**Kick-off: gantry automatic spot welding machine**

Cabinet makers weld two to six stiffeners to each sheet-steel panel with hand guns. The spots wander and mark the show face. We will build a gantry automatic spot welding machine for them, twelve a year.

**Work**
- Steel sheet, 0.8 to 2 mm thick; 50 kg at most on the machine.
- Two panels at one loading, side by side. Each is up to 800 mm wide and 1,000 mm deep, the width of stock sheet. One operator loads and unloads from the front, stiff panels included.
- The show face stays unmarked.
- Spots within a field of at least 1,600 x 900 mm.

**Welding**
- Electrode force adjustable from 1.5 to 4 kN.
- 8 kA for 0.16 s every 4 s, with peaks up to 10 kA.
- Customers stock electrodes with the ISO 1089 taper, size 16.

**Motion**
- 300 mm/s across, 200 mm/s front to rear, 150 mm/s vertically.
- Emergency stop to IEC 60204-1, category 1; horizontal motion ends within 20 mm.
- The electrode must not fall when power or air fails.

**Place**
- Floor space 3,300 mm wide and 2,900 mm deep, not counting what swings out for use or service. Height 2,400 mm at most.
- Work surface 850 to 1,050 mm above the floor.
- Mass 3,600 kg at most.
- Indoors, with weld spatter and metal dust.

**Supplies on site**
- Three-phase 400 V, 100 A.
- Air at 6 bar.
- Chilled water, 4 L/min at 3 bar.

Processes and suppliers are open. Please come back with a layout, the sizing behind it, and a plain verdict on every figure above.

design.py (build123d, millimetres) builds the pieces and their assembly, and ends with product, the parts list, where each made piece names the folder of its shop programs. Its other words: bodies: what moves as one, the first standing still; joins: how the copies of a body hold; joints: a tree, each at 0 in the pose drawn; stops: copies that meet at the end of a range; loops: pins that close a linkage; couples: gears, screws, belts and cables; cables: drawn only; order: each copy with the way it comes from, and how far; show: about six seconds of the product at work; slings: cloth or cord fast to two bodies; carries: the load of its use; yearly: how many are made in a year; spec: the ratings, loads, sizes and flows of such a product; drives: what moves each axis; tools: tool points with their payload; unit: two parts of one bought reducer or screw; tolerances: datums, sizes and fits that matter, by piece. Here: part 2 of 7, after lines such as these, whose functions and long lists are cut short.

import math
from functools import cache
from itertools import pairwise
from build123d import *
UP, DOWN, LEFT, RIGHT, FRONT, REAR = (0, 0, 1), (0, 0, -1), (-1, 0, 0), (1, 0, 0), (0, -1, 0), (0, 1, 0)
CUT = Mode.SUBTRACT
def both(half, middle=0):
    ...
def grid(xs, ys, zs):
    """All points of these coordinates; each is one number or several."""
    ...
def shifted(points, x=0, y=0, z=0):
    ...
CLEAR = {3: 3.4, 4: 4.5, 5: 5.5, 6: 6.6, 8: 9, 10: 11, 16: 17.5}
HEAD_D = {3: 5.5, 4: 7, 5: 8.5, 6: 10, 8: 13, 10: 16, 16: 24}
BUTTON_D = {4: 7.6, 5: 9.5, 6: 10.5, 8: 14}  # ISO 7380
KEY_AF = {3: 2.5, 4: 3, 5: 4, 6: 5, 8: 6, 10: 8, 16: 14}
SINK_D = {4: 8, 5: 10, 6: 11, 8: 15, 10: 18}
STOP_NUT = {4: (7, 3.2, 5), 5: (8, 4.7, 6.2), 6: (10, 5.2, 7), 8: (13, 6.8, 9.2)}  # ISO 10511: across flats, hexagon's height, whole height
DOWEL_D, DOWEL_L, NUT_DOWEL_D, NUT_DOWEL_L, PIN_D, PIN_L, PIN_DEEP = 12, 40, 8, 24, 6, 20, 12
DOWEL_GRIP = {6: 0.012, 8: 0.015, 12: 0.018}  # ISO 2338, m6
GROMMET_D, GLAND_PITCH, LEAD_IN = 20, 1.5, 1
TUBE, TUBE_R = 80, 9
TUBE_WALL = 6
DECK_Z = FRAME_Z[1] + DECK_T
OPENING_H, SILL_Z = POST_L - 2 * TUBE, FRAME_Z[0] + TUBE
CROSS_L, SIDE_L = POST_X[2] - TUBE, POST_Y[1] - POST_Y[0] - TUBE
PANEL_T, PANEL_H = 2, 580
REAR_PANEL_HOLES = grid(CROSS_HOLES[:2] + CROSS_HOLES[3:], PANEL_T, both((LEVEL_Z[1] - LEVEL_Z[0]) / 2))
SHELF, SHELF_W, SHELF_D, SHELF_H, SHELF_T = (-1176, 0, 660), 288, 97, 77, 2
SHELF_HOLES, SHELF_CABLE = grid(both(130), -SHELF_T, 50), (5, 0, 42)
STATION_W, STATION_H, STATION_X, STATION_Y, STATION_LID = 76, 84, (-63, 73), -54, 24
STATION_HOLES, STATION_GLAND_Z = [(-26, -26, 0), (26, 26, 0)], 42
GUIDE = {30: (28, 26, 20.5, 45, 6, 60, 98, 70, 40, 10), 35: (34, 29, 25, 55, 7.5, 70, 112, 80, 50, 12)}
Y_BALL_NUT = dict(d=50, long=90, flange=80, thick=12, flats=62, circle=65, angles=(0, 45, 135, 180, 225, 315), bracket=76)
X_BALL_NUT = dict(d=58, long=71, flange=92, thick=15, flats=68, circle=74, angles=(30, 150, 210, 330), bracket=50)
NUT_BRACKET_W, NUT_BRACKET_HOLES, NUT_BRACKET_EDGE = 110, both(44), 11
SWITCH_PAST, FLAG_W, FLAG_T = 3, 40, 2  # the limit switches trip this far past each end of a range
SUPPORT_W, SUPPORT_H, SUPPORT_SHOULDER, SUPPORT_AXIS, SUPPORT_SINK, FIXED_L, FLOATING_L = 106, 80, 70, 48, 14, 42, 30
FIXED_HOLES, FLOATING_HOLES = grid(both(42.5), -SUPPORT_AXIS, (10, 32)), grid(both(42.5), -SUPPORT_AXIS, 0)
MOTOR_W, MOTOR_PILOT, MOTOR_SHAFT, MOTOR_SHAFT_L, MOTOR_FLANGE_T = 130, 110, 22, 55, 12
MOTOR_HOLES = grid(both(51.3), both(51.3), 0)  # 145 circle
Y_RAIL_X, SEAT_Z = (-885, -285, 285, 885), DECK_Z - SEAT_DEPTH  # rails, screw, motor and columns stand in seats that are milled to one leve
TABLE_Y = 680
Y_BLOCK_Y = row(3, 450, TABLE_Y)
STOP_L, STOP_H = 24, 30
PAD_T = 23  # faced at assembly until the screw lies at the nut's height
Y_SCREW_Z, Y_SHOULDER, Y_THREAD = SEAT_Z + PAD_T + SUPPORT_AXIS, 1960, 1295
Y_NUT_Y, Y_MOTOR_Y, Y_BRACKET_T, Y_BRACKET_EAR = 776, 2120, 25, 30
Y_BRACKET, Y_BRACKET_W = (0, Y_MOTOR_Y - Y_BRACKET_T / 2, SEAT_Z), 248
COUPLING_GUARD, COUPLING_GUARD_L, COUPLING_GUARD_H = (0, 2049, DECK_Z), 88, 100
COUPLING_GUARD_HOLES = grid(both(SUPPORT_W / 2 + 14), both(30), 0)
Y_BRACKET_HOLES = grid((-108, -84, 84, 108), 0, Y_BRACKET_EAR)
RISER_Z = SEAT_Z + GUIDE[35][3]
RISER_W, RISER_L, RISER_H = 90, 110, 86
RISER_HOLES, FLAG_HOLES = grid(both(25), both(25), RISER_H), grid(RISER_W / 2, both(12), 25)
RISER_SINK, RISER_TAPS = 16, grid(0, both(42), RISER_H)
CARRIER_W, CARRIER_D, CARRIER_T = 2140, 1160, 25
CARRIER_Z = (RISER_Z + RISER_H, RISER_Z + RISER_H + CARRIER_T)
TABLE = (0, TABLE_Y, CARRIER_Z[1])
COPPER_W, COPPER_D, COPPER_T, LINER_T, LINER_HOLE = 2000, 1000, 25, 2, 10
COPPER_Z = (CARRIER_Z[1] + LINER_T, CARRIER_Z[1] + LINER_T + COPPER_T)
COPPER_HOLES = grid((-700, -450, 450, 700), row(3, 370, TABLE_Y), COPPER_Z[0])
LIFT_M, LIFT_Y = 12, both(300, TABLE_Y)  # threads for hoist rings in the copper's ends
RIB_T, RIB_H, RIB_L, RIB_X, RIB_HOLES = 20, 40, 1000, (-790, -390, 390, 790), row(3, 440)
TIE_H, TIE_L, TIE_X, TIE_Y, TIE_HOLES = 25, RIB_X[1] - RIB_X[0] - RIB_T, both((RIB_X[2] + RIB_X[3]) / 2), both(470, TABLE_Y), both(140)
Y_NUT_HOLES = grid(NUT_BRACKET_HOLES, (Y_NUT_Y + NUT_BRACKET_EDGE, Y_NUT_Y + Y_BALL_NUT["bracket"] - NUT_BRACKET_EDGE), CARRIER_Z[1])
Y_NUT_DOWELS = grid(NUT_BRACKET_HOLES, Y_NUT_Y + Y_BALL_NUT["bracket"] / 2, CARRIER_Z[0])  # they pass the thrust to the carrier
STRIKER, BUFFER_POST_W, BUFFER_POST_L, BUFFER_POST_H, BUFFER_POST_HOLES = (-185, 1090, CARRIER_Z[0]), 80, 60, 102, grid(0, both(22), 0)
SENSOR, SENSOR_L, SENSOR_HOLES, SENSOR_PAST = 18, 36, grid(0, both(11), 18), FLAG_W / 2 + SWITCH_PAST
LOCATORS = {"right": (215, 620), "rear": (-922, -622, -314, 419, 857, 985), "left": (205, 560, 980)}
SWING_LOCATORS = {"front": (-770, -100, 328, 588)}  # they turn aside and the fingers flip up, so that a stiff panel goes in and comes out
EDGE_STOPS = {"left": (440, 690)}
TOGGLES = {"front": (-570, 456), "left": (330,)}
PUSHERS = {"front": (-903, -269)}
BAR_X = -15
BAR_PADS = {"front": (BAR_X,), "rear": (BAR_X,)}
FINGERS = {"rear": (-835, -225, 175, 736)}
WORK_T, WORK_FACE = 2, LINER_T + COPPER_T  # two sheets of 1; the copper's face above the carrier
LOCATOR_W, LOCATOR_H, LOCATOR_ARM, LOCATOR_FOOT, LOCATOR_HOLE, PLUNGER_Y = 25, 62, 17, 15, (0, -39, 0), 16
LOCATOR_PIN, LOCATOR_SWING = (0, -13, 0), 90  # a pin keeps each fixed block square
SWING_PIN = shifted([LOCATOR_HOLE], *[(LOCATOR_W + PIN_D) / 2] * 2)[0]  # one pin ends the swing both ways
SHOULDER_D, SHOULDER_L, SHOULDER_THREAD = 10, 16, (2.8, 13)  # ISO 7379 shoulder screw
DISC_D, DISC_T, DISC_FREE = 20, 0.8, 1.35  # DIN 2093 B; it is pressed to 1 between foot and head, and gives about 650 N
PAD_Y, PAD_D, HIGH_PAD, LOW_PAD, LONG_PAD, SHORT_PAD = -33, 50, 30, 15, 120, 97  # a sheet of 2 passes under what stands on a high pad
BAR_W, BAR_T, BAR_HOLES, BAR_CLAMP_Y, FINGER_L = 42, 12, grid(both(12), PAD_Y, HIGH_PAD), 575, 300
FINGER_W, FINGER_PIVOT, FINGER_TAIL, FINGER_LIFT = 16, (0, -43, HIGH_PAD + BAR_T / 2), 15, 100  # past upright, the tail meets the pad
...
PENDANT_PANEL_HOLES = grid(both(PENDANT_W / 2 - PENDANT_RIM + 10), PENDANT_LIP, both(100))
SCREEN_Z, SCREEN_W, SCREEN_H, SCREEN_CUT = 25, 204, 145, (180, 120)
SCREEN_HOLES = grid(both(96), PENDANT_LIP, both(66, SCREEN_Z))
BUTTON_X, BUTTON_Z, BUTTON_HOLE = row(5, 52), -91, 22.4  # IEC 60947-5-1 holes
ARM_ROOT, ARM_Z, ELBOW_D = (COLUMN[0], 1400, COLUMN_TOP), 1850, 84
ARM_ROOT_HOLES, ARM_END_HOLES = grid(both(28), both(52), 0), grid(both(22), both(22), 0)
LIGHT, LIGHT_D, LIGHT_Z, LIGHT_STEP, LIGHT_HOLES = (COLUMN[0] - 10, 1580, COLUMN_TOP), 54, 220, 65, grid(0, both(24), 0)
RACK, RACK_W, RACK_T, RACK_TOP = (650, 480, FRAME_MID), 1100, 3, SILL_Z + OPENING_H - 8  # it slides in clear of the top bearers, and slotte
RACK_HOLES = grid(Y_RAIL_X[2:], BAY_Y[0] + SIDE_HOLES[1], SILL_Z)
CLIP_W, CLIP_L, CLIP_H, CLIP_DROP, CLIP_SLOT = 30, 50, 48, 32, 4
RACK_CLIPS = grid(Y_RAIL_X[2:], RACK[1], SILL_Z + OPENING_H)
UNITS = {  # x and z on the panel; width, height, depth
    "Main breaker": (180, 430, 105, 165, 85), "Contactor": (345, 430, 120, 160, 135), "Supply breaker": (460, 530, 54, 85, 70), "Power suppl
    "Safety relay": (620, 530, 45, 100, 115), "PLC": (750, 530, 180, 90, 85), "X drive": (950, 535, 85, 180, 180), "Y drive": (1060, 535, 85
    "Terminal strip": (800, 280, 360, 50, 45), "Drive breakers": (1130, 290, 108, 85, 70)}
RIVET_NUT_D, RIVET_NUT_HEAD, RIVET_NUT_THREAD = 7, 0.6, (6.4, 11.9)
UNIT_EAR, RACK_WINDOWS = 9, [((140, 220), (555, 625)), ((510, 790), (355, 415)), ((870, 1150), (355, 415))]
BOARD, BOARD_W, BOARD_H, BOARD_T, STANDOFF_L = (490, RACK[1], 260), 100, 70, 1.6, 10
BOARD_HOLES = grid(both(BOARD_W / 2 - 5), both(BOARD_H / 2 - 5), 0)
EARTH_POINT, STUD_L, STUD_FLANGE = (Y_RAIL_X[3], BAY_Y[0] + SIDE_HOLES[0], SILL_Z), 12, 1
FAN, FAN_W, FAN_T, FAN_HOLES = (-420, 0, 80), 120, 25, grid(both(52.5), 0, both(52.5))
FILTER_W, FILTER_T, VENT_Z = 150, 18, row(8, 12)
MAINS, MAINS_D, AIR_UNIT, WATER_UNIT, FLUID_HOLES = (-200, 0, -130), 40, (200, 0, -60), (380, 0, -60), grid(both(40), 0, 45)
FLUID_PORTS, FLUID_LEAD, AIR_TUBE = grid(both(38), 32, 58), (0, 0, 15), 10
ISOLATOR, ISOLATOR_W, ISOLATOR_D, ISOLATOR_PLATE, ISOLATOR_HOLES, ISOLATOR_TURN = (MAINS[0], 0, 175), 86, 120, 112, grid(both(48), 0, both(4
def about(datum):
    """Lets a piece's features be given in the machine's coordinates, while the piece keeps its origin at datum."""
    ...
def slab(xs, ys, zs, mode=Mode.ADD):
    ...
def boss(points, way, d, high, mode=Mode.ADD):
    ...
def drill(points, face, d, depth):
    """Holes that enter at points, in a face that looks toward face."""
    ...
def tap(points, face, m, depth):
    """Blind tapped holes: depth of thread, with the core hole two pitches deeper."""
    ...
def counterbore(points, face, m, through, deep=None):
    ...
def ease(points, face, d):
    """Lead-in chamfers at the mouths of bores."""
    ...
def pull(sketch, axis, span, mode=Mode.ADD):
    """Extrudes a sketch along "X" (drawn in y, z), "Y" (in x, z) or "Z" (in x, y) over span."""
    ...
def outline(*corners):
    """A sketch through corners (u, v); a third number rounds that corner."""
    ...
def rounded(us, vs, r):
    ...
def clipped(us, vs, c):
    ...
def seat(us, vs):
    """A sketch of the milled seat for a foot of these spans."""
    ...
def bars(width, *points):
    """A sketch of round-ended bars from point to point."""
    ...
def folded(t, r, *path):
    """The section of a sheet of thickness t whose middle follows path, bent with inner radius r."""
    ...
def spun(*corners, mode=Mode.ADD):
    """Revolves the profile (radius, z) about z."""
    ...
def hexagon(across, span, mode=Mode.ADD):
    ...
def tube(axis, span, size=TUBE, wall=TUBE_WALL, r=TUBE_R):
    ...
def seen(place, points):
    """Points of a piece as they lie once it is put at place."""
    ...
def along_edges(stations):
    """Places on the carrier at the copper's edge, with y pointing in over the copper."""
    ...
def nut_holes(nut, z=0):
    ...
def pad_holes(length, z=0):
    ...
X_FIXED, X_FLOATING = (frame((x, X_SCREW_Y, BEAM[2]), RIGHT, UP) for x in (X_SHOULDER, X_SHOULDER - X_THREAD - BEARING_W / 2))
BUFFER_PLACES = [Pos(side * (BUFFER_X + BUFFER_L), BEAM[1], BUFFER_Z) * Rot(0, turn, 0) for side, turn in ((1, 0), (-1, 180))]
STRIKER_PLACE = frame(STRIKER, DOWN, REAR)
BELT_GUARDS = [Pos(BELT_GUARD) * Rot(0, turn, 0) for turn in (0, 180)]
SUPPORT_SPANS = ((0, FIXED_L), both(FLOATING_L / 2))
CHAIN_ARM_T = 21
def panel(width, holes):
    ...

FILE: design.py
@cache
def make_rear_panel():
    with BuildPart() as part:
        add(panel(CROSS_L + 60, REAR_PANEL_HOLES))
        with Locations(FAN):
            drill(FAN_HOLES, FRONT, CLEAR[4], PANEL_T)
            for z in VENT_Z:
                pull(bars(7, (-40, z), (40, z)), "Y", (0, PANEL_T), CUT)
    return part.part


@cache
def make_service_panel():
    with BuildPart() as part:
        add(make_rear_panel())
        drill([MAINS], FRONT, MAINS_D + 0.5, PANEL_T)
        with Locations(ISOLATOR):
            pull(clipped(both(ISOLATOR_W / 2 + 1), both(ISOLATOR_W / 2 + 1), 10), "Y", (0, PANEL_T), CUT)
            drill(ISOLATOR_HOLES, FRONT, CLEAR[4], PANEL_T)
        with Locations(AIR_UNIT, WATER_UNIT):
            drill(FLUID_HOLES, FRONT, CLEAR[6], PANEL_T)
            drill([FLUID_LEAD], FRONT, 18, PANEL_T)  # for the plug on the unit's back
    return part.part


@cache
def make_shelf():
    t = SHELF_T
    with BuildPart() as part:
        pull(folded(t, t, (-t / 2, SHELF_H), (-t / 2, t / 2), (-SHELF_D, t / 2)), "X", both(SHELF_W / 2))
        drill(SHELF_HOLES, FRONT, CLEAR[5], t)
        drill([SHELF_CABLE], REAR, GROMMET_D, t)
        drill([p for x in STATION_X for p in shifted(STATION_HOLES, x, STATION_Y)], DOWN, CLEAR[4], t)
    return part.part


def rack_nuts():
    return [p for name, (x, z, *_) in UNITS.items() for p in shifted(unit_holes(name), x, RACK[1], z)] + shifted(RACK_CLIPS, z=-CLIP_DROP)


@cache
def make_equipment_panel():
    t, y, low, high = RACK_T, RACK[1] + RACK_T / 2, SILL_Z + RACK_T / 2, RACK_TOP - RACK_T / 2
    with BuildPart() as part, about(RACK):
        pull(folded(t, t, (RACK[1] - 55, low), (y, low), (y, high), (y + 30, high)), "X", both(RACK_W / 2, RACK[0]))
        drill(RACK_HOLES, DOWN, CLEAR[6], t)
        drill(rack_nuts(), FRONT, RIVET_NUT_D, t)
        for xs, zs in RACK_WINDOWS:  # ways for the cables
            pull(rounded(xs, zs, 10), "Y", (RACK[1], RACK[1] + t), CUT)
        drill([(BOARD[0] + u, BOARD[1], BOARD[2] + v) for u, v, _ in BOARD_HOLES], FRONT, 3, t)
    return part.part


CLIP_FACE, CLIP_HOLE = -RIVET_NUT_HEAD - RACK_T, (0, RACK_HOLES[0][1] - RACK[1], 0)


@cache
def make_rack_clip():
    t, y = RACK_T, CLIP_FACE + RACK_T / 2
    with BuildPart() as part:
        pull(folded(t, t, (-CLIP_L, -t / 2), (y, -t / 2), (y, -CLIP_H)), "X", both(CLIP_W / 2))
        drill([CLIP_HOLE], UP, CLEAR[6], t)
        pull(bars(CLEAR[5], *[(0, z) for z in both(CLIP_SLOT, -CLIP_DROP)]), "Y", both(t / 2, y), CUT)
    return part.part


@cache
def make_interface_board():  # drives the ram's valves from the PLC
    with BuildPart() as part:
        slab(both(BOARD_W / 2), both(BOARD_H / 2), (0, BOARD_T))
        drill(BOARD_HOLES, DOWN, 3.2, BOARD_T)
    return part.part


# ================================================================ Y drive and table

@cache
def make_rail_stop():
    with BuildPart() as part:
        slab(both(GUIDE[35][0] / 2), both(STOP_L / 2), (0, STOP_H))
        counterbore([(0, 0, STOP_H)], UP, 8, STOP_H, 11)
    return part.part


@cache
def make_buffer_post():
    with BuildPart() as part:
        slab(both(BUFFER_POST_L / 2), both(BUFFER_POST_W / 2), (0, BUFFER_POST_H))
        drill(BUFFER_POST_HOLES, DOWN, CLEAR[16], BUFFER_POST_H)
        tap([(-BUFFER_POST_L / 2, across, -up) for _, up, across in BUFFER_HOLES], LEFT, 6, 12)
    return part.part


def support_pad(thick, zs, holes):
    with BuildPart() as part:
        slab(both(SUPPORT_W / 2), (-thick, 0), zs)
        drill(shifted(holes, y=SUPPORT_AXIS), REAR, CLEAR[10], thick)
    return part.part


@cache
def make_floating_pad():
    return support_pad(PAD_T, SUPPORT_SPANS[1], FLOATING_HOLES)


@cache
def make_fixed_pad():
    return support_pad(PAD_T, SUPPORT_SPANS[0], FIXED_HOLES)


@cache
def make_floating_shim():
    return support_pad(SUPPORT_SEAT, SUPPORT_SPANS[1], FLOATING_HOLES)


@cache
def make_fixed_shim():
    return support_pad(SUPPORT_SEAT, SUPPORT_SPANS[0], FIXED_HOLES)


@cache
def make_y_motor_bracket():
    axis, w, foot, ear, t = Y_SCREW_Z - SEAT_Z, MOTOR_W / 2 + 3, Y_BRACKET_W / 2, Y_BRACKET_EAR, Y_BRACKET_T / 2
    with BuildPart() as part:
        pull(outline((-foot, 0), (foot, 0), (foot, ear), (w, ear, 5), (w, axis + MOTOR_W / 2), (-w, axis + MOTOR_W / 2), (-w, ear, 5), (-foot, ear)), "Y", both(t))
        drill([(0, t, axis)], REAR, MOTOR_PILOT + 0.1, 2 * t)
        ease([(0, t, axis)], REAR, MOTOR_PILOT + 0.1)
        drill([(u, t, axis + v) for u, v, _ in MOTOR_HOLES], REAR, 8, 2 * t)
        drill(Y_BRACKET_HOLES, UP, CLEAR[10], ear)
    return part.part


@cache
def make_coupling_guard():
    t, w = GUARD_T, SUPPORT_W / 2
    half = [(w + GUARD_EAR, t / 2), (w, t / 2), (w, COUPLING_GUARD_H - 25), (w - 25, COUPLING_GUARD_H)]
    with BuildPart() as part:
        pull(folded(t, t, *half, *[(-x, z) for x, z in half[::-1]]), "Y", both(COUPLING_GUARD_L / 2))
        drill(COUPLING_GUARD_HOLES, DOWN, CLEAR[5], t)
    return part.part


def nut_bracket(nut, reach):
    """Holds a ball nut, whose flange bears on z = 0; its foot lies at y = reach."""
    long = nut["bracket"]
    with BuildPart() as part:
        slab(both(NUT_BRACKET_W / 2), (-35, reach), (0, long))
        drill([(0, 0, 0)], DOWN, nut["d"] + 0.1, long)
        ease([(0, 0, 0)], DOWN, nut["d"] + 0.1)
        tap(nut_holes(nut), DOWN, 8, 16)
        tap(grid(NUT_BRACKET_HOLES, reach, (NUT_BRACKET_EDGE, long - NUT_BRACKET_EDGE)), REAR, 8, 17)
    return part.part


@cache
def make_y_nut_bracket():
    reach = CARRIER_Z[0] - Y_SCREW_Z
    with BuildPart() as part:
        add(nut_bracket(Y_BALL_NUT, reach))
        drill(grid(NUT_BRACKET_HOLES, reach, Y_BALL_NUT["bracket"] / 2), REAR, NUT_DOWEL_D, NUT_DOWEL_L / 2 + 3)
    return part.part


@cache
def make_x_nut_bracket():
    return nut_bracket(X_BALL_NUT, X_SCREW_Y - PLATE_Y - CARRIAGE_T)


@cache
def make_riser():
    with BuildPart() as part:
        slab(both(RISER_W / 2), both(RISER_L / 2), (0, RISER_H))
        counterbore(RISER_HOLES, UP, 8, RISER_H, RISER_SINK)
        tap(RISER_TAPS, UP, 8, 18)
        tap(FLAG_HOLES, RIGHT, 4, 10)
    return part.part


@cache
def make_y_flag():
    t, x, z = FLAG_T, RISER_W / 2 + FLAG_T / 2, DECK_Z + SENSOR + 4 - RISER_Z
    with BuildPart() as part:
        pull(folded(t, t, (x, 35), (x, z), (x + 36, z)), "Y", both(FLAG_W / 2))
        drill(FLAG_HOLES, LEFT, CLEAR[4], t)
    return part.part


def riser_holes(z):
    return [(x + u, y + v, z) for x in Y_RAIL_X for y in Y_BLOCK_Y for u, v, _ in RISER_TAPS]


def rib_holes(z):
    return grid(RIB_X, [TABLE_Y + v for v in RIB_HOLES], z) + grid([x + u for x in TIE_X for u in TIE_HOLES], TIE_Y, z)


def locator_pins():
    return [seen(place, [pin])[0] for stations, pin in ((LOCATORS, LOCATOR_PIN), (EDGE_STOPS, LOCATOR_PIN), (SWING_LOCATORS, SWING_PIN)) for place in along_edges(stations)]


def lug_notch(zs):
    pull(rounded((945, CARRIER_W), both(LUG_W / 2 + 8, LUG_Y), 10), "Z", zs, CUT)


@cache
def make_carrier():
    top = CARRIER_Z[1]
    with BuildPart() as part, about(TABLE):
        pull(clipped(both(CARRIER_W / 2), both(CARRIER_D / 2, TABLE_Y), 10), "Z", CARRIER_Z)
        lug_notch(CARRIER_Z)
        counterbore(riser_holes(top) + rib_holes(top) + Y_NUT_HOLES + shifted(OUTRIGGER_HOLES, z=CARRIER_T), UP, 8, CARRIER_T)
        drill(seen(STRIKER_PLACE, BUFFER_POST_HOLES), DOWN, 16, CARRIER_T)
        drill(shifted(COPPER_HOLES, z=-LINER_T), UP, BUSH[8][0] + 0.2, CARRIER_T)
        drill(shifted(COPPER_HOLES, z=-LINER_T - CARRIER_T), DOWN, BUSH[8][1] + 1, BUSH_SINK)
        drill(Y_NUT_DOWELS, DOWN, NUT_DOWEL_D, CARRIER_T)
        drill([p for stations in (LOCATORS, EDGE_STOPS, SWING_LOCATORS) for place in along_edges(stations) for p in seen(place, [LOCATOR_HOLE])], UP, 8, CARRIER_T)
        drill(locator_pins(), UP, PIN_D, CARRIER_T)
        for stations, length in ((TOGGLES, LONG_PAD), (PUSHERS, SHORT_PAD), (BAR_PADS, SHORT_PAD), (FINGERS, SHORT_PAD)):
            tap([p for place in along_edges(stations) for p in seen(place, pad_holes(length))], UP, 6, 15)
    return part.part


def rib(length, high, holes):
    with BuildPart() as part:
        slab(both(RIB_T / 2), both(length / 2), (-high, 0))
        tap(grid(0, holes, 0), UP, 8, 17)
    return part.part


@cache
def make_long_rib():
    return rib(RIB_L, RIB_H, RIB_HOLES)


@cache
def make_cross_rib():
    return rib(TIE_L, TIE_H, TIE_HOLES)


@cache
def make_table_liner():
    with BuildPart() as part, about(TABLE):
        slab(both(COPPER_W / 2), both(COPPER_D / 2, TABLE_Y), (CARRIER_Z[1], COPPER_Z[0]))
        lug_notch((CARRIER_Z[1], COPPER_Z[0]))
        drill(COPPER_HOLES, UP, LINER_HOLE, LINER_T)
    return part.part


@cache
def make_copper_plate():
    with BuildPart() as part, about(TABLE):
        slab(both(COPPER_W / 2), both(COPPER_D / 2, TABLE_Y), COPPER_Z)
        tap(COPPER_HOLES + LUG_HOLES, DOWN, 8, 16)
        for way in (LEFT, RIGHT):
            tap(grid(way[0] * COPPER_W / 2, LIFT_Y, sum(COPPER_Z) / 2), way, LIFT_M, 2 * LIFT_M)
    return part.part


def z_block(high, arm, swings=False):
    """A block that stands on the carrier and reaches over the copper's edge."""
    with BuildPart() as part:
        pull(outline((-56, 0), (-4, 0), (-4, high - arm), (28, high - arm), (28, high), (-22, high), (-22, LOCATOR_FOOT), (-56, LOCATOR_FOOT)), "X", both(LOCATOR_W / 2))
        drill([LOCATOR_HOLE], DOWN, SHOULDER_D + 0.1 if swings else CLEAR[8], LOCATOR_FOOT)
        if not swings:
            drill([LOCATOR_PIN], DOWN, PIN_D + 0.1, PIN_L - PIN_DEEP + 2)
    return part.part


def locator(swings):
    with BuildPart() as part:
        add(z_block(LOCATOR_H, LOCATOR_ARM, swings))
        drill([(0, PLUNGER_Y, LOCATOR_H)], UP, PLUNGER_D, LOCATOR_ARM)
    return part.part


@cache
def make_locator():
    return locator(False)


@cache
def make_swing_locator():
    return locator(True)


@cache
def make_edge_stop():
    return z_block(HIGH_PAD + 10, 10)


def pad(length, high, holes, m):
    with BuildPart() as part:
        slab(both(length / 2), both(PAD_D / 2, PAD_Y), (0, high))
        drill(pad_holes(length, high), UP, CLEAR[6], high)
        drill([(x, y, high) for x, y, _ in holes], UP, m, high)
    return part.part


@cache
def make_toggle_pad():
    return pad(LONG_PAD, HIGH_PAD, shifted(TOGGLE_HOLES, y=PAD_Y), 5)


@cache
def make_pusher_pad():
    return pad(SHORT_PAD, LOW_PAD, shifted(PUSHER_HOLES, y=PAD_Y), 4)


@cache
def make_bar_pad():
    return pad(SHORT_PAD, HIGH_PAD, BAR_HOLES, 8)


@cache
def make_finger_pad():
    slot, ys, top = both(FINGER_W / 2 + FORK_PLAY), both(PAD_D / 2, PAD_Y), HIGH_PAD + FORK_H
    with BuildPart() as part:
        slab(both(SHORT_PAD / 2), ys, (0, HIGH_PAD))
        slab(both(FORK_W / 2), ys, (HIGH_PAD, top))
        slab(slot, ys, (HIGH_PAD, top), CUT)
        slab(slot, (ys[0], FINGER_PIVOT[1] + FORK_WALL), (0, top), CUT)  # room for the finger's tail
        drill(pad_holes(SHORT_PAD, HIGH_PAD), UP, CLEAR[6], HIGH_PAD)
        drill(shifted([FINGER_PIVOT], x=FORK_W / 2), RIGHT, PIN_D, FORK_W)
    return part.part


SHOE_Z = WORK_FACE - LOW_PAD + SHOE_GAP


@cache
def make_pusher_shoe():
    with BuildPart() as part:
        slab(both(SHOE_W / 2), (SHOE_FACE - SHOE_T, SHOE_FACE), (SHOE_Z, SHOE_Z + SHOE_H))
        counterbore([(0, SHOE_FACE, PUSHER_AXIS)], REAR, 4, SHOE_T)
    return part.part


BAR = (BAR_X, TABLE_Y, CARRIER_Z[1] + HIGH_PAD)
BAR_CLAMP = Pos(BAR_X, BAR_CLAMP_Y, BAR[2] + BAR_T) * Rot(0, 0, -90)

@cache
def make_centre_bar():
    with BuildPart() as part, about(BAR):
        slab(both(BAR_W / 2, BAR_X), both(COPPER_D / 2 - PAD_Y + PAD_D / 2, TABLE_Y), (BAR[2], BAR[2] + BAR_T))
        drill([p for place in along_edges(BAR_PADS) for p in seen(place, BAR_HOLES)], DOWN, CLEAR[8], BAR_T)
        drill(seen(BAR_CLAMP, TOGGLE_HOLES), UP, 5, BAR_T)
    return part.part


@cache
def make_end_stop():
    with BuildPart() as part:
        pull(outline((-50, 0), (50, 0), (50, END_STOP_H - 10), (40, END_STOP_H), (-40, END_STOP_H), (-50, END_STOP_H - 10)), "Y", both(12, PAD_Y))
        counterbore(shifted(BAR_HOLES, z=END_STOP_H - HIGH_PAD), UP, 8, END_STOP_H, 10)
        drill(grid(both(34), PAD_Y - 12, 20), FRONT, 9, 24)
    return part.part


@cache
def make_gauge_finger():
    w = FINGER_W / 2
    half = [(w, FINGER_PIVOT[1] - FINGER_TAIL), (w, FINGER_L - 20, 6), (21, FINGER_L - 20), (21, FINGER_L)]
    with BuildPart() as part:
        pull(outline(*half, *[(-c[0], *c[1:]) for c in half[::-1]]), "Z", (0, BAR_T))
        drill(shifted([FINGER_PIVOT], x=w, z=-HIGH_PAD), RIGHT, PIN_D + 0.1, FINGER_W)
    return part.part


LUG, OUTRIGGER = (Y_CHAIN[0], LUG_Y, COPPER_Z[0]), (Y_CHAIN[0], Y_CHAIN_TOP, CARRIER_Z[0])


@cache
def make_return_lug():
    with BuildPart() as part, about(LUG):
        slab((948, Y_CHAIN[0] + BAND_W / 2), both(LUG_W / 2, LUG_Y), (COPPER_Z[0] - LUG_T, COPPER_Z[0]))
        drill(LUG_HOLES, UP, CLEAR[8], LUG_T)
        drill(shifted(BAND_HOLES, *LUG), UP, 8, LUG_T)
    return part.part


@cache
def make_chain_outrigger():
    with BuildPart() as part, about(OUTRIGGER):
        slab((1005, Y_CHAIN[0] + Y_LINK["wide"] / 2), both(25, Y_CHAIN_TOP), (CARRIER_Z[0] - OUTRIGGER_T, CARRIER_Z[0]))
        drill(OUTRIGGER_HOLES, UP, 8, OUTRIGGER_T)
        drill(grid(Y_CHAIN_HOLES_X, Y_CHAIN_TOP, CARRIER_Z[0]), UP, 6, OUTRIGGER_T)
    return part.part


@cache
def make_terminal_insulator():
    with BuildPart() as part:
        slab(both(TERMINAL_W / 2 + 5), both(TERMINAL_L / 2 + 5), (0, TERMINAL_TOP - TERMINAL_T))
        drill(TERMINAL_HOLES, UP, TERMINAL_HOLE, TERMINAL_TOP)
    return part.part


@cache
def make_return_terminal():
    with BuildPart() as part:
        slab(both(TERMINAL_W / 2), both(TERMINAL_L / 2), (TERMINAL_TOP - TERMINAL_T, TERMINAL_TOP))
        drill(TERMINAL_HOLES, UP, BUSH[6][0] + 0.2, TERMINAL_T)
        drill(shifted(BAND_HOLES, *TERMINAL_BAND) + shifted(POLE_HOLES, *TERMINAL_CABLE), UP, 8, TERMINAL_T)
    return part.part


def bush(m):
    shank, collar, length = BUSH[m]
    bore = (m + BUSH_PLAY) / 2
    with BuildPart() as part:
        spun((bore, -length), (shank / 2 - 0.4, -length), (shank / 2, 0.4 - length), (shank / 2, 0), (collar / 2, 0), (collar / 2, BUSH_COLLAR), (bore, BUSH_COLLAR))
    return part.part


@cache
def make_small_bush():
    return bush(6)


@cache
def make_large_bush():
    return bush(8)


# ================================================================ Gantry

@cache
def make_column_foot():
    with BuildPart() as part:
        slab(COLUMN_FOOT_X, both(COLUMN_FOOT_L / 2), (0, COLUMN_FOOT_T))
        drill(COLUMN_FOOT_HOLES, UP, 18, COLUMN_FOOT_T)
        drill(COLUMN_DOWELS, UP, DOWEL_D, COLUMN_FOOT_T)
    return part.part


def column_post(face, junction=False, saddle=False):
    with BuildPart() as part, about((0, 0, COLUMN_POST_Z[0])):
        tube("Z", COLUMN_POST_Z)
        drill(grid(0, face[1] * TUBE / 2, POST_HOLE_Z), face, 6, TUBE_WALL)
        if junction:
            drill(grid(TUBE / 2, 0, [JUNCTION[2] + p[2] for p in JUNCTION_HOLES[:2]]), RIGHT, 6, TUBE_WALL)
        if saddle:
            drill(grid(-TUBE / 2, 0, [SADDLE_Z + z for z in SADDLE_HOLES]), LEFT, 6, TUBE_WALL)
    return part.part


@cache
def make_left_column_post():
    return column_post(REAR)


@cache
def make_front_column_post():
    return column_post(FRONT, junction=True)


@cache
def make_rear_column_post():
    return column_post(REAR, junction=True, saddle=True)


@cache
def make_column_tie():
    with BuildPart() as part:
        tube("Y", both(COLUMN_D / 2 - TUBE))
        drill([(TUBE / 2, 0, 0)], RIGHT, 5.5, TUBE_WALL)  # vent
    return part.part


@cache
def make_column_gusset():
    with BuildPart() as part:
        pull(outline((0, 0), (0, GUSSET_H), (30 - GUSSET_W, GUSSET_H), (-GUSSET_W, GUSSET_H - 32), (-GUSSET_W, 0)), "Y", both(GUSSET_T / 2))
    return part.part


@cache
def make_column_pad():
    with BuildPart() as part:
        slab((0, COLUMN_PAD_T), both(COLUMN_D / 2), both(FLANGE_H / 2))
        drill(FLANGE_HOLES, LEFT, 16, COLUMN_PAD_T)
        drill(FLANGE_DOWELS, LEFT, DOWEL_D, COLUMN_PAD_T)
    return part.part


@cache
def make_beam_shim():
    with BuildPart() as part:
        slab((0, SHIM_T), (COLUMN_D / 2 - SHIM_W, COLUMN_D / 2), both(FLANGE_H / 2))
        drill([p for p in FLANGE_HOLES if p[1] > 0], LEFT, CLEAR[16], SHIM_T)
        drill([(0, abs(y), z) for _, y, z in FLANGE_DOWELS], LEFT, DOWEL_D + 2, SHIM_T)
    return part.part


@cache
def make_left_column_cap():
    with BuildPart() as part:
        slab(both(TUBE / 2), both(COLUMN_D / 2), (-COLUMN_CAP_T, 0))
    return part.part


@cache
def make_right_column_cap():
    with BuildPart() as part:
        add(make_left_column_cap())
        with about((*COLUMN[:2], COLUMN_TOP)):
            drill(shifted(ARM_ROOT_HOLES, *ARM_ROOT), UP, 8, COLUMN_CAP_T)
            drill(shifted(LIGHT_HOLES, *LIGHT), UP, 5, COLUMN_CAP_T)
    return part.part


@cache
def make_column_saddle():
    with BuildPart() as part:
        pull(folded(SADDLE_T, SADDLE_T, (-SADDLE_W, -37), (-SADDLE_T / 2, -37), (-SADDLE_T / 2, 37), (-SADDLE_W, 37)), "Z", both(SADDLE_H / 2))
        drill(grid(0, 0, SADDLE_HOLES), RIGHT, CLEAR[6], SADDLE_T)
    return part.part


@cache
def make_cable_ladder():
    t, x = LADDER_T, TUBE / 2
    with BuildPart() as part, about((0, 0, POST_HOLE_Z[0])):
        pull(folded(t, t, (-30, t / 2), (x - t / 2, t / 2), (x - t / 2, LADDER_L)), "Z", LADDER_Z)
        drill(grid(0, 0, POST_HOLE_Z), FRONT, CLEAR[6], t)
        for _, y, z in LADDER_SLOTS:
            pull(bars(LADDER_SLOT_W, (y, z - 5), (y, z + 5)), "X", (x - t, x), CUT)
    return part.part


@cache
def make_beam_face():
    ys = (BEAM[1], BEAM[1] + BEAM_FACE_T)
    with BuildPart() as part, about(BEAM):
        slab(both(BEAM_L / 2), ys, both(BEAM_H / 2, BEAM[2]))
        pull(rounded(*BELT_WINDOW, 6), "Y", ys, CUT)
        for place, span in zip((X_FIXED, X_FLOATING), SUPPORT_SPANS):
            pull(seat([place.position.X + x for x in span], both(SUPPORT_W / 2, BEAM[2])), "Y", ys, CUT)  # windows for the supports' seats
        drill([p for place in BUFFER_PLACES for p in seen(place, shifted(BUFFER_BRACKET_HOLES, y=BUFFER_BRACKET_T))], FRONT, 8, BEAM_FACE_T)
        drill(shifted(GUARD_HOLES, GUARD[0], GUARD[1] + GUARD_T, GUARD[2]), FRONT, 5, BEAM_FACE_T)
        drill(SPARE_HOLES, FRONT, 6, BEAM_FACE_T)
    return part.part


def support_seat(zs, holes):
    """A plate that is welded into the beam's face, and milled with the rail pads."""
    with BuildPart() as part:
        pull(seat(both(SUPPORT_W / 2), zs), "Y", (-BEAM_FACE_T, -SUPPORT_SEAT))
        drill(shifted(holes, y=SUPPORT_AXIS), REAR, 10, BEAM_FACE_T)
    return part.part


@cache
def make_fixed_seat():
    return support_seat(SUPPORT_SPANS[0], FIXED_HOLES)


@cache
def make_floating_seat():
    return support_seat(SUPPORT_SPANS[1], FLOATING_HOLES)


@cache
def make_beam_channel():
    front, rear, (low, high) = BEAM[1] + BEAM_FACE_T, BEAM_REAR - BEAM_WALL / 2, both((BEAM_H - BEAM_WALL) / 2, BEAM[2])
    with BuildPart() as part, about(BEAM):
        pull(folded(BEAM_WALL, BEAM_BEND_R, (front, low), (rear, low), (rear, high), (front, high)), "X", both(BEAM_L / 2))
        pull(rounded(*BELT_WINDOW, 6), "Y", (BEAM_REAR - BEAM_WALL, BEAM_REAR), CUT)
        drill([(x + v, y, z) for x, y, z in X_SENSORS for _, v, _ in SENSOR_HOLES], REAR, 4, BEAM_WALL)
        drill([p for place in BELT_GUARDS for p in seen(place, BELT_GUARD_HOLES)], REAR, 5, BEAM_WALL)
    return part.part


@cache
def make_beam_diaphragm():  # stands on the channel's back, and is welded to it and to both legs
    with BuildPart() as part:
        pull(clipped((DIAPHRAGM_GAP, BEAM_D - BEAM_FACE_T - BEAM_WALL), both(BEAM_H / 2 - BEAM_WALL - DIAPHRAGM_GAP), 14), "X", both(DIAPHRAGM_T / 2))
        drill(grid(-DIAPHRAGM_T / 2, 66, both(70)), LEFT, 60, DIAPHRAGM_T)
    return part.part


@cache
def make_beam_flange():
    with BuildPart() as part:
        slab((-FLANGE_T, 0), both(COLUMN_D / 2), both(FLANGE_H / 2))
        drill(FLANGE_HOLES, RIGHT, CLEAR[16], FLANGE_T)
        drill(FLANGE_DOWELS, RIGHT, DOWEL_D, FLANGE_T)
    return part.part


@cache
def make_beam_rib():
    with BuildPart() as part:
        pull(outline((0, 0), (-BEAM_RIB_W, 0), (-BEAM_RIB_W, -10), (-10, -BEAM_RIB_L), (0, -BEAM_RIB_L)), "Z", both(BEAM_RIB_T / 2))
    return part.part


@cache
def make_rail_pad():
    (low, high), edge, top = RAIL_PAD_SPAN, GUIDE[30][0] / 2, -RAIL_PAD_T - RAIL_PAD_SHOULDER
    with BuildPart() as part:
        pull(outline((0, low), (0, high), (top, high), (top, edge), (-RAIL_PAD_T, edge), (-RAIL_PAD_T, low)), "X", both(RAIL_PAD_L / 2))
        drill(grid(X_RAIL_HOLES, -RAIL_PAD_T, 0), FRONT, 8, RAIL_PAD_T)
    return part.part


@cache
def make_x_motor_plate():  # slotted to tighten the belt
    back, xs = BEAM_REAR - X_MOTOR[1], (0, MOTOR_PLATE_T)
    with BuildPart() as part:
        pull(outline((back, -75), (back + MOTOR_PLATE_W, -75, 8), (back + MOTOR_PLATE_W, 75, 8), (back, 75)), "X", xs)
        pull(bars(MOTOR_PILOT + 0.6, (-BELT_TAKE_UP, 0), (BELT_TAKE_UP, 0)), "X", xs, CUT)
        for u, v, _ in MOTOR_HOLES:
            pull(bars(CLEAR[8], (u - BELT_TAKE_UP, v), (u + BELT_TAKE_UP, v)), "X", xs, CUT)
    return part.part


@cache
def make_pulley_guard():
    t, h, d = GUARD_T, GUARD_H / 2, GUARD_D
    half = [(-t / 2, h + GUARD_EAR), (-t / 2, h), (18 - d, h), (-d, h - 18)]
    with BuildPart() as part:
        pull(folded(t, t, *half, *[(y, -z) for y, z in half[::-1]]), "X", both(GUARD_W / 2))
        for side in (-1, 1):
            slab((side * GUARD_EAR / 2, side * GUARD_W), (-5, 0), both(GUARD_H), CUT)
        for end, edge in zip(both((GUARD_W + 3 * t) / 2), (-SUPPORT_SHOULDER, -t)):  # a lip down to the support, and the outer end's wall
            pull(folded(t, t, (0, -d), (end, -d), (end, edge)), "Z", both(h - 21))
            wing = [(6 - d, h - 15), (21 - t - d, h - t), (edge, h - t)]
            pull(outline(*wing, *[(y, -z) for y, z in wing[::-1]]), "X", both(t / 2, end))
        drill(GUARD_HOLES, FRONT, CLEAR[5], t)
    return part.part


def belt_guard(side):
    """One half of the guard round the motor's pulley; its end wall lies toward side."""
    t, h, end = BELT_GUARD_T, BELT_GUARD_H, side * (BELT_GUARD_W + 3 * BELT_GUARD_T) / 2
    with BuildPart() as part:
        pull(folded(t, t, (t / 2, h + GUARD_EAR), (t / 2, h), (BELT_GUARD_D, h), (BELT_GUARD_D, 0.5)), "X", both(BELT_GUARD_W / 2))
        pull(folded(t, t, (0, h), (end, h), (end, 0.5)), "Y", (3 * t, BELT_GUARD_D - 2.5 * t))
        drill(BELT_GUARD_HOLES, FRONT, CLEAR[5], t)
    return part.part


@cache
def make_upper_belt_guard():
    return belt_guard(1)


@cache
def make_lower_belt_guard():
    return belt_guard(-1)


@cache
def make_buffer_bracket():
    t = BUFFER_BRACKET_T
    with BuildPart() as part:
        pull(outline((0, 0), (BUFFER_BRACKET, 0), (BUFFER_BRACKET, -t), (t, -t), (t, BUFFER_Y - 16), (0, BUFFER_Y - 16)), "Z", both(BUFFER_H / 2))
        drill(BUFFER_BRACKET_HOLES, FRONT, CLEAR[8], t)
        drill(BUFFER_HOLES, LEFT, 6, t)
    return part.part


@cache
def make_buffer_rib():
    t, foot, top = BUFFER_BRACKET_T, BUFFER_BRACKET - 2, BUFFER_Y - 10
    with BuildPart() as part:
        pull(outline((t, -t), (foot, -t), (foot, -t - 8), (t + 8, top), (t, top)), "Z", both(BUFFER_RIB_T / 2))
    return part.part


@cache
def make_tray_arm():
    with BuildPart() as part:
        tube("Y", (0, TRAY_ARM_L), TRAY_ARM, TRAY_ARM_WALL, 2 * TRAY_ARM_WALL)
    return part.part


def tray_holes():
    return grid(X_CHAIN_END, X_CHAIN_HOLES_Y, TRAY[2]) + seen(TRAY_TERMINAL, shifted(TERMINAL_HOLES, z=-TERMINAL_TOP))


@cache
def make_chain_tray():
    t, (front, rear) = TRAY_T, both((TRAY_W - TRAY_T) / 2, TRAY[1])
    with BuildPart() as part, about(TRAY):
        pull(folded(t, t, (front, TRAY[2] + TRAY_H), (front, TRAY[2] - t / 2), (rear, TRAY[2] - t / 2), (rear, TRAY[2] + TRAY_H)), "X", TRAY_X)
        drill(tray_holes(), UP, CLEAR[6], t)
    return part.part


# ================================================================ Carriage and head

def wall_holes(ys, zs):
    return grid(both(WALL_SCREW, HEAD_X), ys, zs)


@cache
def make_carriage_plate():
    t = CARRIAGE_T
    with BuildPart() as part, about(CARRIAGE):
        slab(both(CARRIAGE_W / 2, CARRIAGE_X), (PLATE_Y, PLATE_Y + t), CARRIAGE_Z)
        counterbore(X_BLOCK_HOLES + X_NUT_HOLES, FRONT, 8, t)
        drill(Z_RAIL_HOLES + Z_STOP_HOLES + shifted(BUS_HOLES, y=PLATE_Y - BUS_Y), FRONT, 8, t)
        drill(wall_holes(PLATE_Y, WALL_REAR_Z), FRONT, CLEAR[6], t)
        tap(shifted(ROOF_HOLES, z=-ROOF_T), UP, 8, 17)
    return part.part


@cache
def make_block_spacer():
    with BuildPart() as part:
        slab(both(CARRIAGE_W / 2), (0, SPACER_T), both(GUIDE[30][5] / 2))
        drill([(x - CARRIAGE_X + u, 0, v) for x in X_BLOCK_X for u, v, _ in BLOCK_HOLES], FRONT, CLEAR[8], SPACER_T)
    return part.part


@cache
def make_roof_spacer():  # the upper blocks' spacer reaches up to the roof and widens its seat
    low, top = X_RAIL_Z[1] - GUIDE[30][5] / 2, CARRIAGE_Z[1]
    with BuildPart() as part, about(CARRIAGE):
        slab(both(CARRIAGE_W / 2, CARRIAGE_X), (X_BLOCK_Y - SPACER_T, X_BLOCK_Y), (low, top))
        drill([(x, X_BLOCK_Y, z) for x, _, z in X_BLOCK_HOLES if z > low], REAR, CLEAR[8], SPACER_T)
        drill(wall_holes(X_BLOCK_Y, WALL_REAR_Z[-1]), REAR, SINK_D[6], SPACER_T)  # room for the wall screws' heads
        tap(shifted(ROOF_SPACER_HOLES, z=-ROOF_T), UP, 8, 18)
    return part.part


@cache
def make_ram_stop():
    with BuildPart() as part, about((HEAD_X, PLATE_Y, CARRIAGE_Z[0])):
        slab(both(WALL_IN + WALL_T, HEAD_X), (PLATE_Y - Z_STOP_T, PLATE_Y), (CARRIAGE_Z[0], CARRIAGE_Z[0] + Z_STOP_H))
        counterbore(shifted(Z_STOP_HOLES, y=-Z_STOP_T), FRONT, 8, Z_STOP_T)
    return part.part


@cache
def make_right_head_wall():
    x = HEAD_X + WALL_SCREW
    with BuildPart() as part, about(HEAD):
        slab((HEAD_X + WALL_IN, HEAD_X + WALL_IN + WALL_T), (WALL_FRONT, PLATE_Y), WALL_Z)
        tap(grid(x, PLATE_Y, WALL_REAR_Z), REAR, 6, 17)
        tap(grid(x, WALL_FRONT, WALL_FRONT_Z), FRONT, 6, 15)
        tap(grid(x, WALL_TOP_Y, WALL_Z[1]), UP, 6, 15)
    return part.part


@cache
def make_left_head_wall():
    with BuildPart() as part:
        add(mirror(make_right_head_wall(), Plane.YZ, mode=Mode.PRIVATE))
    return part.part


@cache
def make_head_front():
    y = WALL_FRONT - FRONT_T
    with BuildPart() as part, about(HEAD):
        slab(both(WALL_IN + WALL_T, HEAD_X), (y, WALL_FRONT), WALL_Z)
        counterbore(wall_holes(y, WALL_FRONT_Z), FRONT, 6, FRONT_T, 6.5)
        drill(HEAD_COVER_HOLES, FRONT, 5, FRONT_T)
    return part.part


@cache
def make_head_cover():
    t, y = HEAD_COVER_T, WALL_FRONT - FRONT_T - HEAD_COVER_T / 2
    left, right = both(WALL_IN + WALL_T + 1.5 * t, HEAD_X)
    with BuildPart() as part, about(HEAD):
        pull(folded(t, t, (left, y + 30), (left, y), (right, y), (right, y + 30)), "Z", WALL_Z)
        drill(HEAD_COVER_HOLES, REAR, CLEAR[5], t)
    return part.part


@cache
def make_cylinder_plate():
    with BuildPart() as part, about(HEAD):
        slab(both(WALL_IN + WALL_T + 1, HEAD_X), (WALL_FRONT - FRONT_T, PLATE_Y), (WALL_Z[1], CYLINDER[2]))
        drill([CYLINDER], UP, CYL_COLLAR + 0.2, TOP_T)
        ease([CYLINDER], UP, CYL_COLLAR + 0.2)
        drill(shifted(MOUNT_HOLES, *CYLINDER), UP, 6, TOP_T)
        counterbore(shifted(CYL_HOLES, *HEAD), DOWN, 10, TOP_T)
        counterbore(wall_holes(WALL_TOP_Y, CYLINDER[2]), UP, 6, TOP_T)
    return part.part


MOUNT_TAPS = [(shifted(REGULATOR_HOLES, *p), LEFT) for p in REGULATORS] + [(shifted(VALVE_HOLES, *VALVE), REAR), (shifted(FLOW_SWITCH_HOLES, *FLOW_SWITCH), RIGHT)]


@cache
def make_valve_bracket():  # stands on the cylinder plate, and reaches round the cylinder from behind
    t, mid, flat = MOUNT_T, MOUNT_FACE - MOUNT_T / 2, MOUNT_FACE - 3 * MOUNT_T
    (_, top), (_, step) = MOUNT_WINGS.values()
    with BuildPart() as part:
        pull(outline((-flat, 3 * t), (flat, 3 * t), (flat, step), (0, step, t), (0, top), (-flat, top)), "Y", both(t / 2, mid))
        pull(folded(t, t, (mid, 3 * t), (mid, t / 2), (MOUNT_REAR, t / 2)), "X", both(flat))
        for side, zs in MOUNT_WINGS.items():
            pull(folded(t, t, (side * flat, mid), (side * mid, mid), (side * mid, MOUNT_FRONT)), "Z", zs)
        drill(MOUNT_HOLES, DOWN, CLEAR[6], t)
        for points, face in MOUNT_TAPS:
            drill(points, face, 4, t)
    return part.part


RAM_HOLES = [(HEAD_X + u, HEAD_Y - RAM_W / 2, z + v) for z in Z_BLOCK_Z for u, v, _ in BLOCK_HOLES]


@cache
def make_ram():
    with BuildPart() as part, about(RAM):
        slab(both(RAM_W / 2, HEAD_X), both(RAM_W / 2, HEAD_Y), RAM_Z)
        counterbore(RAM_HOLES, FRONT, 8, RAM_W)
        tap([(HEAD_X, HEAD_Y, RAM_Z[1])], UP, 20, 30)
        tap(shifted(BLOCK_FIX_HOLES, z=INSULATOR_T), DOWN, 6, 18)
    return part.part


@cache
def make_carriage_roof():
    with BuildPart() as part, about(ROOF):
        slab(both(CARRIAGE_W / 2, CARRIAGE_X), (PLATE_Y, ROOF_REAR), (CARRIAGE_Z[1], ROOF_Z))
        drill(ROOF_HOLES + ROOF_SPACER_HOLES, UP, CLEAR[8], ROOF_T)
        drill(shifted(TRANSFORMER_HOLES, *TRANSFORMER) + CHAIN_ARM_HOLES + [(*LINK_POST[:2], ROOF_Z)], UP, 8, ROOF_T)
        drill(X_FLAG_HOLES, DOWN, 4, ROOF_T)
    return part.part


@cache
def make_roof_rib():
    with BuildPart() as part:
        slab(both(ROOF_RIB / 2), (X_BLOCK_Y + 10 - ROOF_REAR, -10), (-ROOF_RIB, 0))
    return part.part


CHAIN_ARM, X_FLAG = (X_CHAIN_TOP, X_CHAIN[1], ROOF_Z), (CARRIAGE_X, X_FLAG_HOLES[0][1], CARRIAGE_Z[1])


@cache
def make_chain_arm():
    (left, step, right), ys, top = CHAIN_ARM_X, both(X_LINK["wide"] / 2, X_CHAIN[1]), ROOF_Z + CHAIN_ARM_T
    with BuildPart() as part, about(CHAIN_ARM):
        slab((left, right), ys, (ROOF_Z, ROOF_Z + CHAIN_ARM_FOOT))
        slab((left, step), ys, (ROOF_Z, top))
        drill(CHAIN_ARM_HOLES, DOWN, CLEAR[8], CHAIN_ARM_FOOT)
        drill(grid(X_CHAIN_TOP, X_CHAIN_HOLES_Y, top), UP, 6, CHAIN_ARM_T)
    return part.part


@cache
def make_pole_link():
    with BuildPart() as part, about(LINK_END):
        slab(both(BUS_W / 2, BUS_X), (POLE_Y[1] - POLE_W / 2, STRAP_Y + BAND_W / 2), (BUS_TOP - BUS_T, BUS_TOP))
        drill(LINK_HOLES, UP, CLEAR[8], BUS_T)
        drill([LINK_POST], UP, BUSH[8][0] + 0.2, BUS_T)
        drill(shifted(BAND_HOLES, *LINK_END), UP, 8, BUS_T)
    return part.part


@cache
def make_link_insulator():
    high = BUS_TOP - BUS_T - ROOF_Z
    with BuildPart() as part:
        slab(both(LINK_POST_W / 2), both(LINK_POST_W / 2), (0, high))
        drill([(0, 0, 0)], DOWN, CLEAR[8], high)
    return part.part


@cache
def make_x_flag():
    t, y, z = FLAG_T, BEAM_REAR + SENSOR + 4, CARRIAGE_Z[1] - FLAG_T / 2
    with BuildPart() as part, about(X_FLAG):
        pull(folded(t, t, (y + 30, z), (y, z), (y, X_SENSORS[0][2] - 10)), "X", both(FLAG_W / 2, CARRIAGE_X))
        drill(X_FLAG_HOLES, UP, CLEAR[4], t)
    return part.part


@cache
def make_bus_insulator():
    with BuildPart() as part, about(BUS):
        slab(both(BUS_W / 2 + 2, BUS_X), (BUS_Y + BUS_T, PLATE_Y), CARRIAGE_Z)
        drill(shifted(BUS_HOLES, y=BUS_T), FRONT, CLEAR[8], INSULATOR_T)
    return part.part


BUS_END = POLE_Y[0] + POLE_W / 2


@cache
def make_busbar():
    y, z = BUS_Y + BUS_T / 2, BUS_TOP - BUS_T / 2
    with BuildPart() as part, about(BUS):
        pull(folded(BUS_T, BUS_R, (y, CARRIAGE_Z[0]), (y, z), (BUS_END, z)), "X", both(BUS_W / 2, BUS_X))
        drill(BUS_CLAMP_HOLES, FRONT, 10, BUS_T)
        drill(BUS_HOLES, FRONT, BUSH[8][0] + 0.2, BUS_T)
        drill(BUS_HOLES, FRONT, BUSH[8][1] + 1, BUSH_SINK)
        drill(BUS_TOP_HOLES, UP, CLEAR[8], BUS_T)
    return part.part


@cache
def make_shunt_clamp():
    y = BUS_Y - SHUNT_T
    with BuildPart() as part, about(BUS):
        slab(both(BUS_W / 2, BUS_X), (y - CLAMP_T, y), (CARRIAGE_Z[0], CARRIAGE_Z[0] + BUS_CLAMP_H))
        drill(shifted(BUS_CLAMP_HOLES, y=-SHUNT_T), REAR, CLEAR[10], CLAMP_T)
    return part.part

@cache
def make_upright():
    with BuildPart() as part, about(UPRIGHT):
        slab(both(BUS_W / 2, BUS_X), (BLOCK_Y[0], BLOCK_Y[0] + UPRIGHT_T), (BLOCK_Z, UPRIGHT_TOP))
        drill(UPRIGHT_HOLES, FRONT, 8, UPRIGHT_T)
        tap(UPRIGHT_FOOT_HOLES, DOWN, 8, 18)
    return part.part


@cache
def make_upright_clamp():
    y = BLOCK_Y[0] + UPRIGHT_T + SHUNT_T
    with BuildPart() as part, about(UPRIGHT):
        slab(both(BUS_W / 2, BUS_X), (y, y + CLAMP_T), (UPRIGHT_TOP - UPRIGHT_LAP, UPRIGHT_TOP))
        drill(shifted(UPRIGHT_HOLES, y=UPRIGHT_T + SHUNT_T), FRONT, CLEAR[8], CLAMP_T)
    return part.part


@cache
def make_ram_insulator():
    with BuildPart() as part, about(RAM):
        slab(both(BLOCK_W / 2, HEAD_X), BLOCK_Y, (BLOCK_Z, RAM_Z[0]))
        drill(BLOCK_FIX_HOLES, DOWN, CLEAR[6], INSULATOR_T)
    return part.part


@cache
def make_electrode_block():
    low, end = BLOCK_Z - BLOCK_T, BLOCK_Z - BLOCK_T - BOSS_T
    with BuildPart() as part, about(RAM):
        slab((BUS_X - BUS_W / 2, HEAD_X), BLOCK_Y, (BLOCK_Z - ARM_T, BLOCK_Z))
        slab(both(BLOCK_W / 2, HEAD_X), BLOCK_Y, (low, BLOCK_Z))
        slab(both(BOSS_W / 2, HEAD_X), (HEAD_Y - 24, BLOCK_Y[1]), (end, low))
        drill([(HEAD_X, HEAD_Y, end)], DOWN, HOLDER_D, BLOCK_T + BOSS_T)
        drill(BLOCK_FIX_HOLES, UP, BUSH[6][0] + 0.2, BLOCK_T)
        drill(shifted(BLOCK_FIX_HOLES, z=-BLOCK_T), DOWN, BUSH[6][1] + 1, BUSH_SINK)
        counterbore(shifted(UPRIGHT_FOOT_HOLES, z=-ARM_T), DOWN, 8, ARM_T)
        drill([PINCH], RIGHT, CLEAR[8], BLOCK_W / 2)
        tap([(HEAD_X, *PINCH[1:])], RIGHT, 8, 17)
        slab(both(SLIT / 2, HEAD_X), (HEAD_Y, BLOCK_Y[1]), (end, BLOCK_Z), CUT)
    return part.part


TAPER_END, TAPER_OUT, TAPER_GRIP, WATER_TUBE_BORE = TAPER_D - TAPER_L / TAPER_SLOPE, (TIP_D - TAPER_D) * TAPER_SLOPE, 0.02, WATER_TUBE_D + 0.1
TIP_NOSE, TIP_NECK, TIP_BORE, TIP_WALL = 13, 20, 8.5, 22


@cache
def make_electrode_holder():
    r, seat, bore = HOLDER_D / 2, WATER_TUBE_BORE / 2, HOLDER_BORE / 2
    with BuildPart() as part:
        spun((TAPER_D / 2, 0), (r - 1, 0), (r, 1), (r, HOLDER_L - 1), (r - 1, HOLDER_L), (seat, HOLDER_L), (seat, WATER_TUBE_SEAT),
             (bore, WATER_TUBE_SEAT - 0.6 * (bore - seat)),
             (bore, TAPER_L + 4), (TAPER_END / 2, TAPER_L + 4), (TAPER_END / 2, TAPER_L))  # waterway
        drill([(0, 0, HOLDER_L)], UP, PORT_D, PLUG_THREAD)
        drill([(0, 0, HOLDER_L)], UP, PORT_D - PORT_PITCH, PLUG_THREAD + 2 * PORT_PITCH)
        drill(grid(r, 0, PORT_Z), RIGHT, PORT_D, PORT_THREAD)
        drill(grid(r, 0, PORT_Z), RIGHT, PORT_D - PORT_PITCH, r)
    return part.part


@cache
def make_electrode():
    with BuildPart() as part:
        spun((0, -TIP_L), (TIP_FACE / 2, -TIP_L), (TIP_NOSE / 2, 2 - TIP_L), (TIP_D / 2 + TAPER_GRIP, -TIP_NECK), (TIP_D / 2 + TAPER_GRIP, -TAPER_OUT),
             (TAPER_END / 2 + TAPER_GRIP, TAPER_L),
             (TIP_BORE / 2, TAPER_L), (TIP_BORE / 2, TIP_WALL - TIP_L), (0, TIP_WALL - TIP_L - 0.3 * TIP_BORE))
    return part.part


WATER_TUBE_Z, WATER_TUBE_WALL = (TIP_WALL + 6 - TIP_L, WATER_TUBE_SEAT + 8), 0.5


@cache
def make_water_tube():  # leads the water to the tip
    with BuildPart() as part:
        boss([(0, 0, WATER_TUBE_Z[0])], UP, WATER_TUBE_D, WATER_TUBE_Z[1] - WATER_TUBE_Z[0])
        drill([(0, 0, WATER_TUBE_Z[1])], UP, WATER_TUBE_D - 2 * WATER_TUBE_WALL, HOLDER_L)
    return part.part


@cache
def make_operator_panel():
    ys = (PENDANT_LIP, PENDANT_LIP + PENDANT_PANEL_T)
    with BuildPart() as part:
        pull(rounded(both(PENDANT_W / 2 - PENDANT_RIM + 17), both(PENDANT_H / 2 - PENDANT_RIM + 10), 3), "Y", ys)
        pull(rounded(both(SCREEN_CUT[0] / 2), both(SCREEN_CUT[1] / 2, SCREEN_Z), 1.5), "Y", ys, CUT)
        drill(grid(BUTTON_X, ys[0], BUTTON_Z), FRONT, BUTTON_HOLE, PENDANT_PANEL_T)
        drill(PENDANT_PANEL_HOLES, FRONT, CLEAR[4], PENDANT_PANEL_T)
        drill(SCREEN_HOLES, FRONT, CLEAR[3], PENDANT_PANEL_T)
    return part.part


# ================================================================ Bought: fasteners

@cache
def make_screw(standard, m, length):
    with BuildPart() as part:
        tip = [(0, -length), (m / 2 - 0.5, -length), (m / 2, 0.5 - length)]
        if standard == "ISO4762":
            top, r = m, HEAD_D[m] / 2
            spun(*tip, (m / 2, 0), (r, 0), (r, 0.9 * m), (r - 0.1 * m, m), (0, m))
        elif standard == "ISO7380":
            top, r = 0.55 * m, BUTTON_D[m] / 2
            spun(*tip, (m / 2, 0), (r, 0), (r, 0.1 * m), (0.75 * r, 0.38 * m), (0.45 * r, top), (0, top))
        elif standard == "ISO10642":
            top = 0
            spun(*tip, (m / 2, -0.62 * m), (1.12 * m, 0), (0, 0))
        else:
            top = 0
            spun(*tip, (m / 2, 0), (0, 0))
        hexagon(KEY_AF[m] if standard == "ISO4762" else m / 2, (top - 0.45 * m, top), CUT)
    return part.part


@cache
def make_nut(m, across, high):
    with BuildPart() as part:
        hexagon(across, (0, high))
        drill([(0, 0, 0)], DOWN, m, high)
    return part.part


@cache
def make_stop_nut(m):
    across, low, high = STOP_NUT[m]
    with BuildPart() as part:
        add(make_nut(m, across, low))
        spun((m / 2, low), (0.47 * across, low), (0.4 * across, high), (m / 2, high))  # collar with the nylon insert
    return part.part


@cache
def make_rivet_nut():
    (start, end), r = RIVET_NUT_THREAD, RIVET_NUT_D / 2
    with BuildPart() as part:
        spun((2.8, RIVET_NUT_HEAD), (3.95, RIVET_NUT_HEAD), (3.95, 0), (r, 0), (r, -end), (2.5, -end), (2.5, -start), (2.8, -start))
    return part.part


@cache
def make_earth_stud():
    with BuildPart() as part:
        spun((0, 0), (3.75, 0), (3.75, STUD_FLANGE), (3, STUD_FLANGE), (3, STUD_L - 0.5), (2.5, STUD_L), (0, STUD_L))
    return part.part


@cache
def make_dowel(d, long):
    r, end = (d + DOWEL_GRIP[d]) / 2, d / 10
    with BuildPart() as part:
        spun((0, 0), (r - end, 0), (r, end), (r, long - end), (r - end, long), (0, long))
    return part.part


@cache
def make_shoulder_screw():
    r, (neck, end), top = SHOULDER_D / 2, SHOULDER_THREAD, SHOULDER_L + 7
    with BuildPart() as part:
        spun((0, -end), (3.25, -end), (4, 0.75 - end), (4, -neck), (3.1, -neck), (3.1, 0), (r, 0), (r, SHOULDER_L), (8, SHOULDER_L), (8, top - 0.6), (7.4, top), (0, top))
        hexagon(5, (top - 4.2, top), CUT)
    return part.part


@cache
def make_disc_spring():  # as it is fitted
    inner, high = SHOULDER_D / 2 + 0.1, SHOULDER_L - LOCATOR_FOOT
    with BuildPart() as part:
        spun((DISC_D / 2, 0), (DISC_D / 2, DISC_T), (inner, high), (inner, high - DISC_T))
    return part.part


@cache
def make_key():
    with BuildPart() as part:
        pull(bars(6, (0, -9.5), (0, 9.5)), "X", (0, 6))
    return part.part
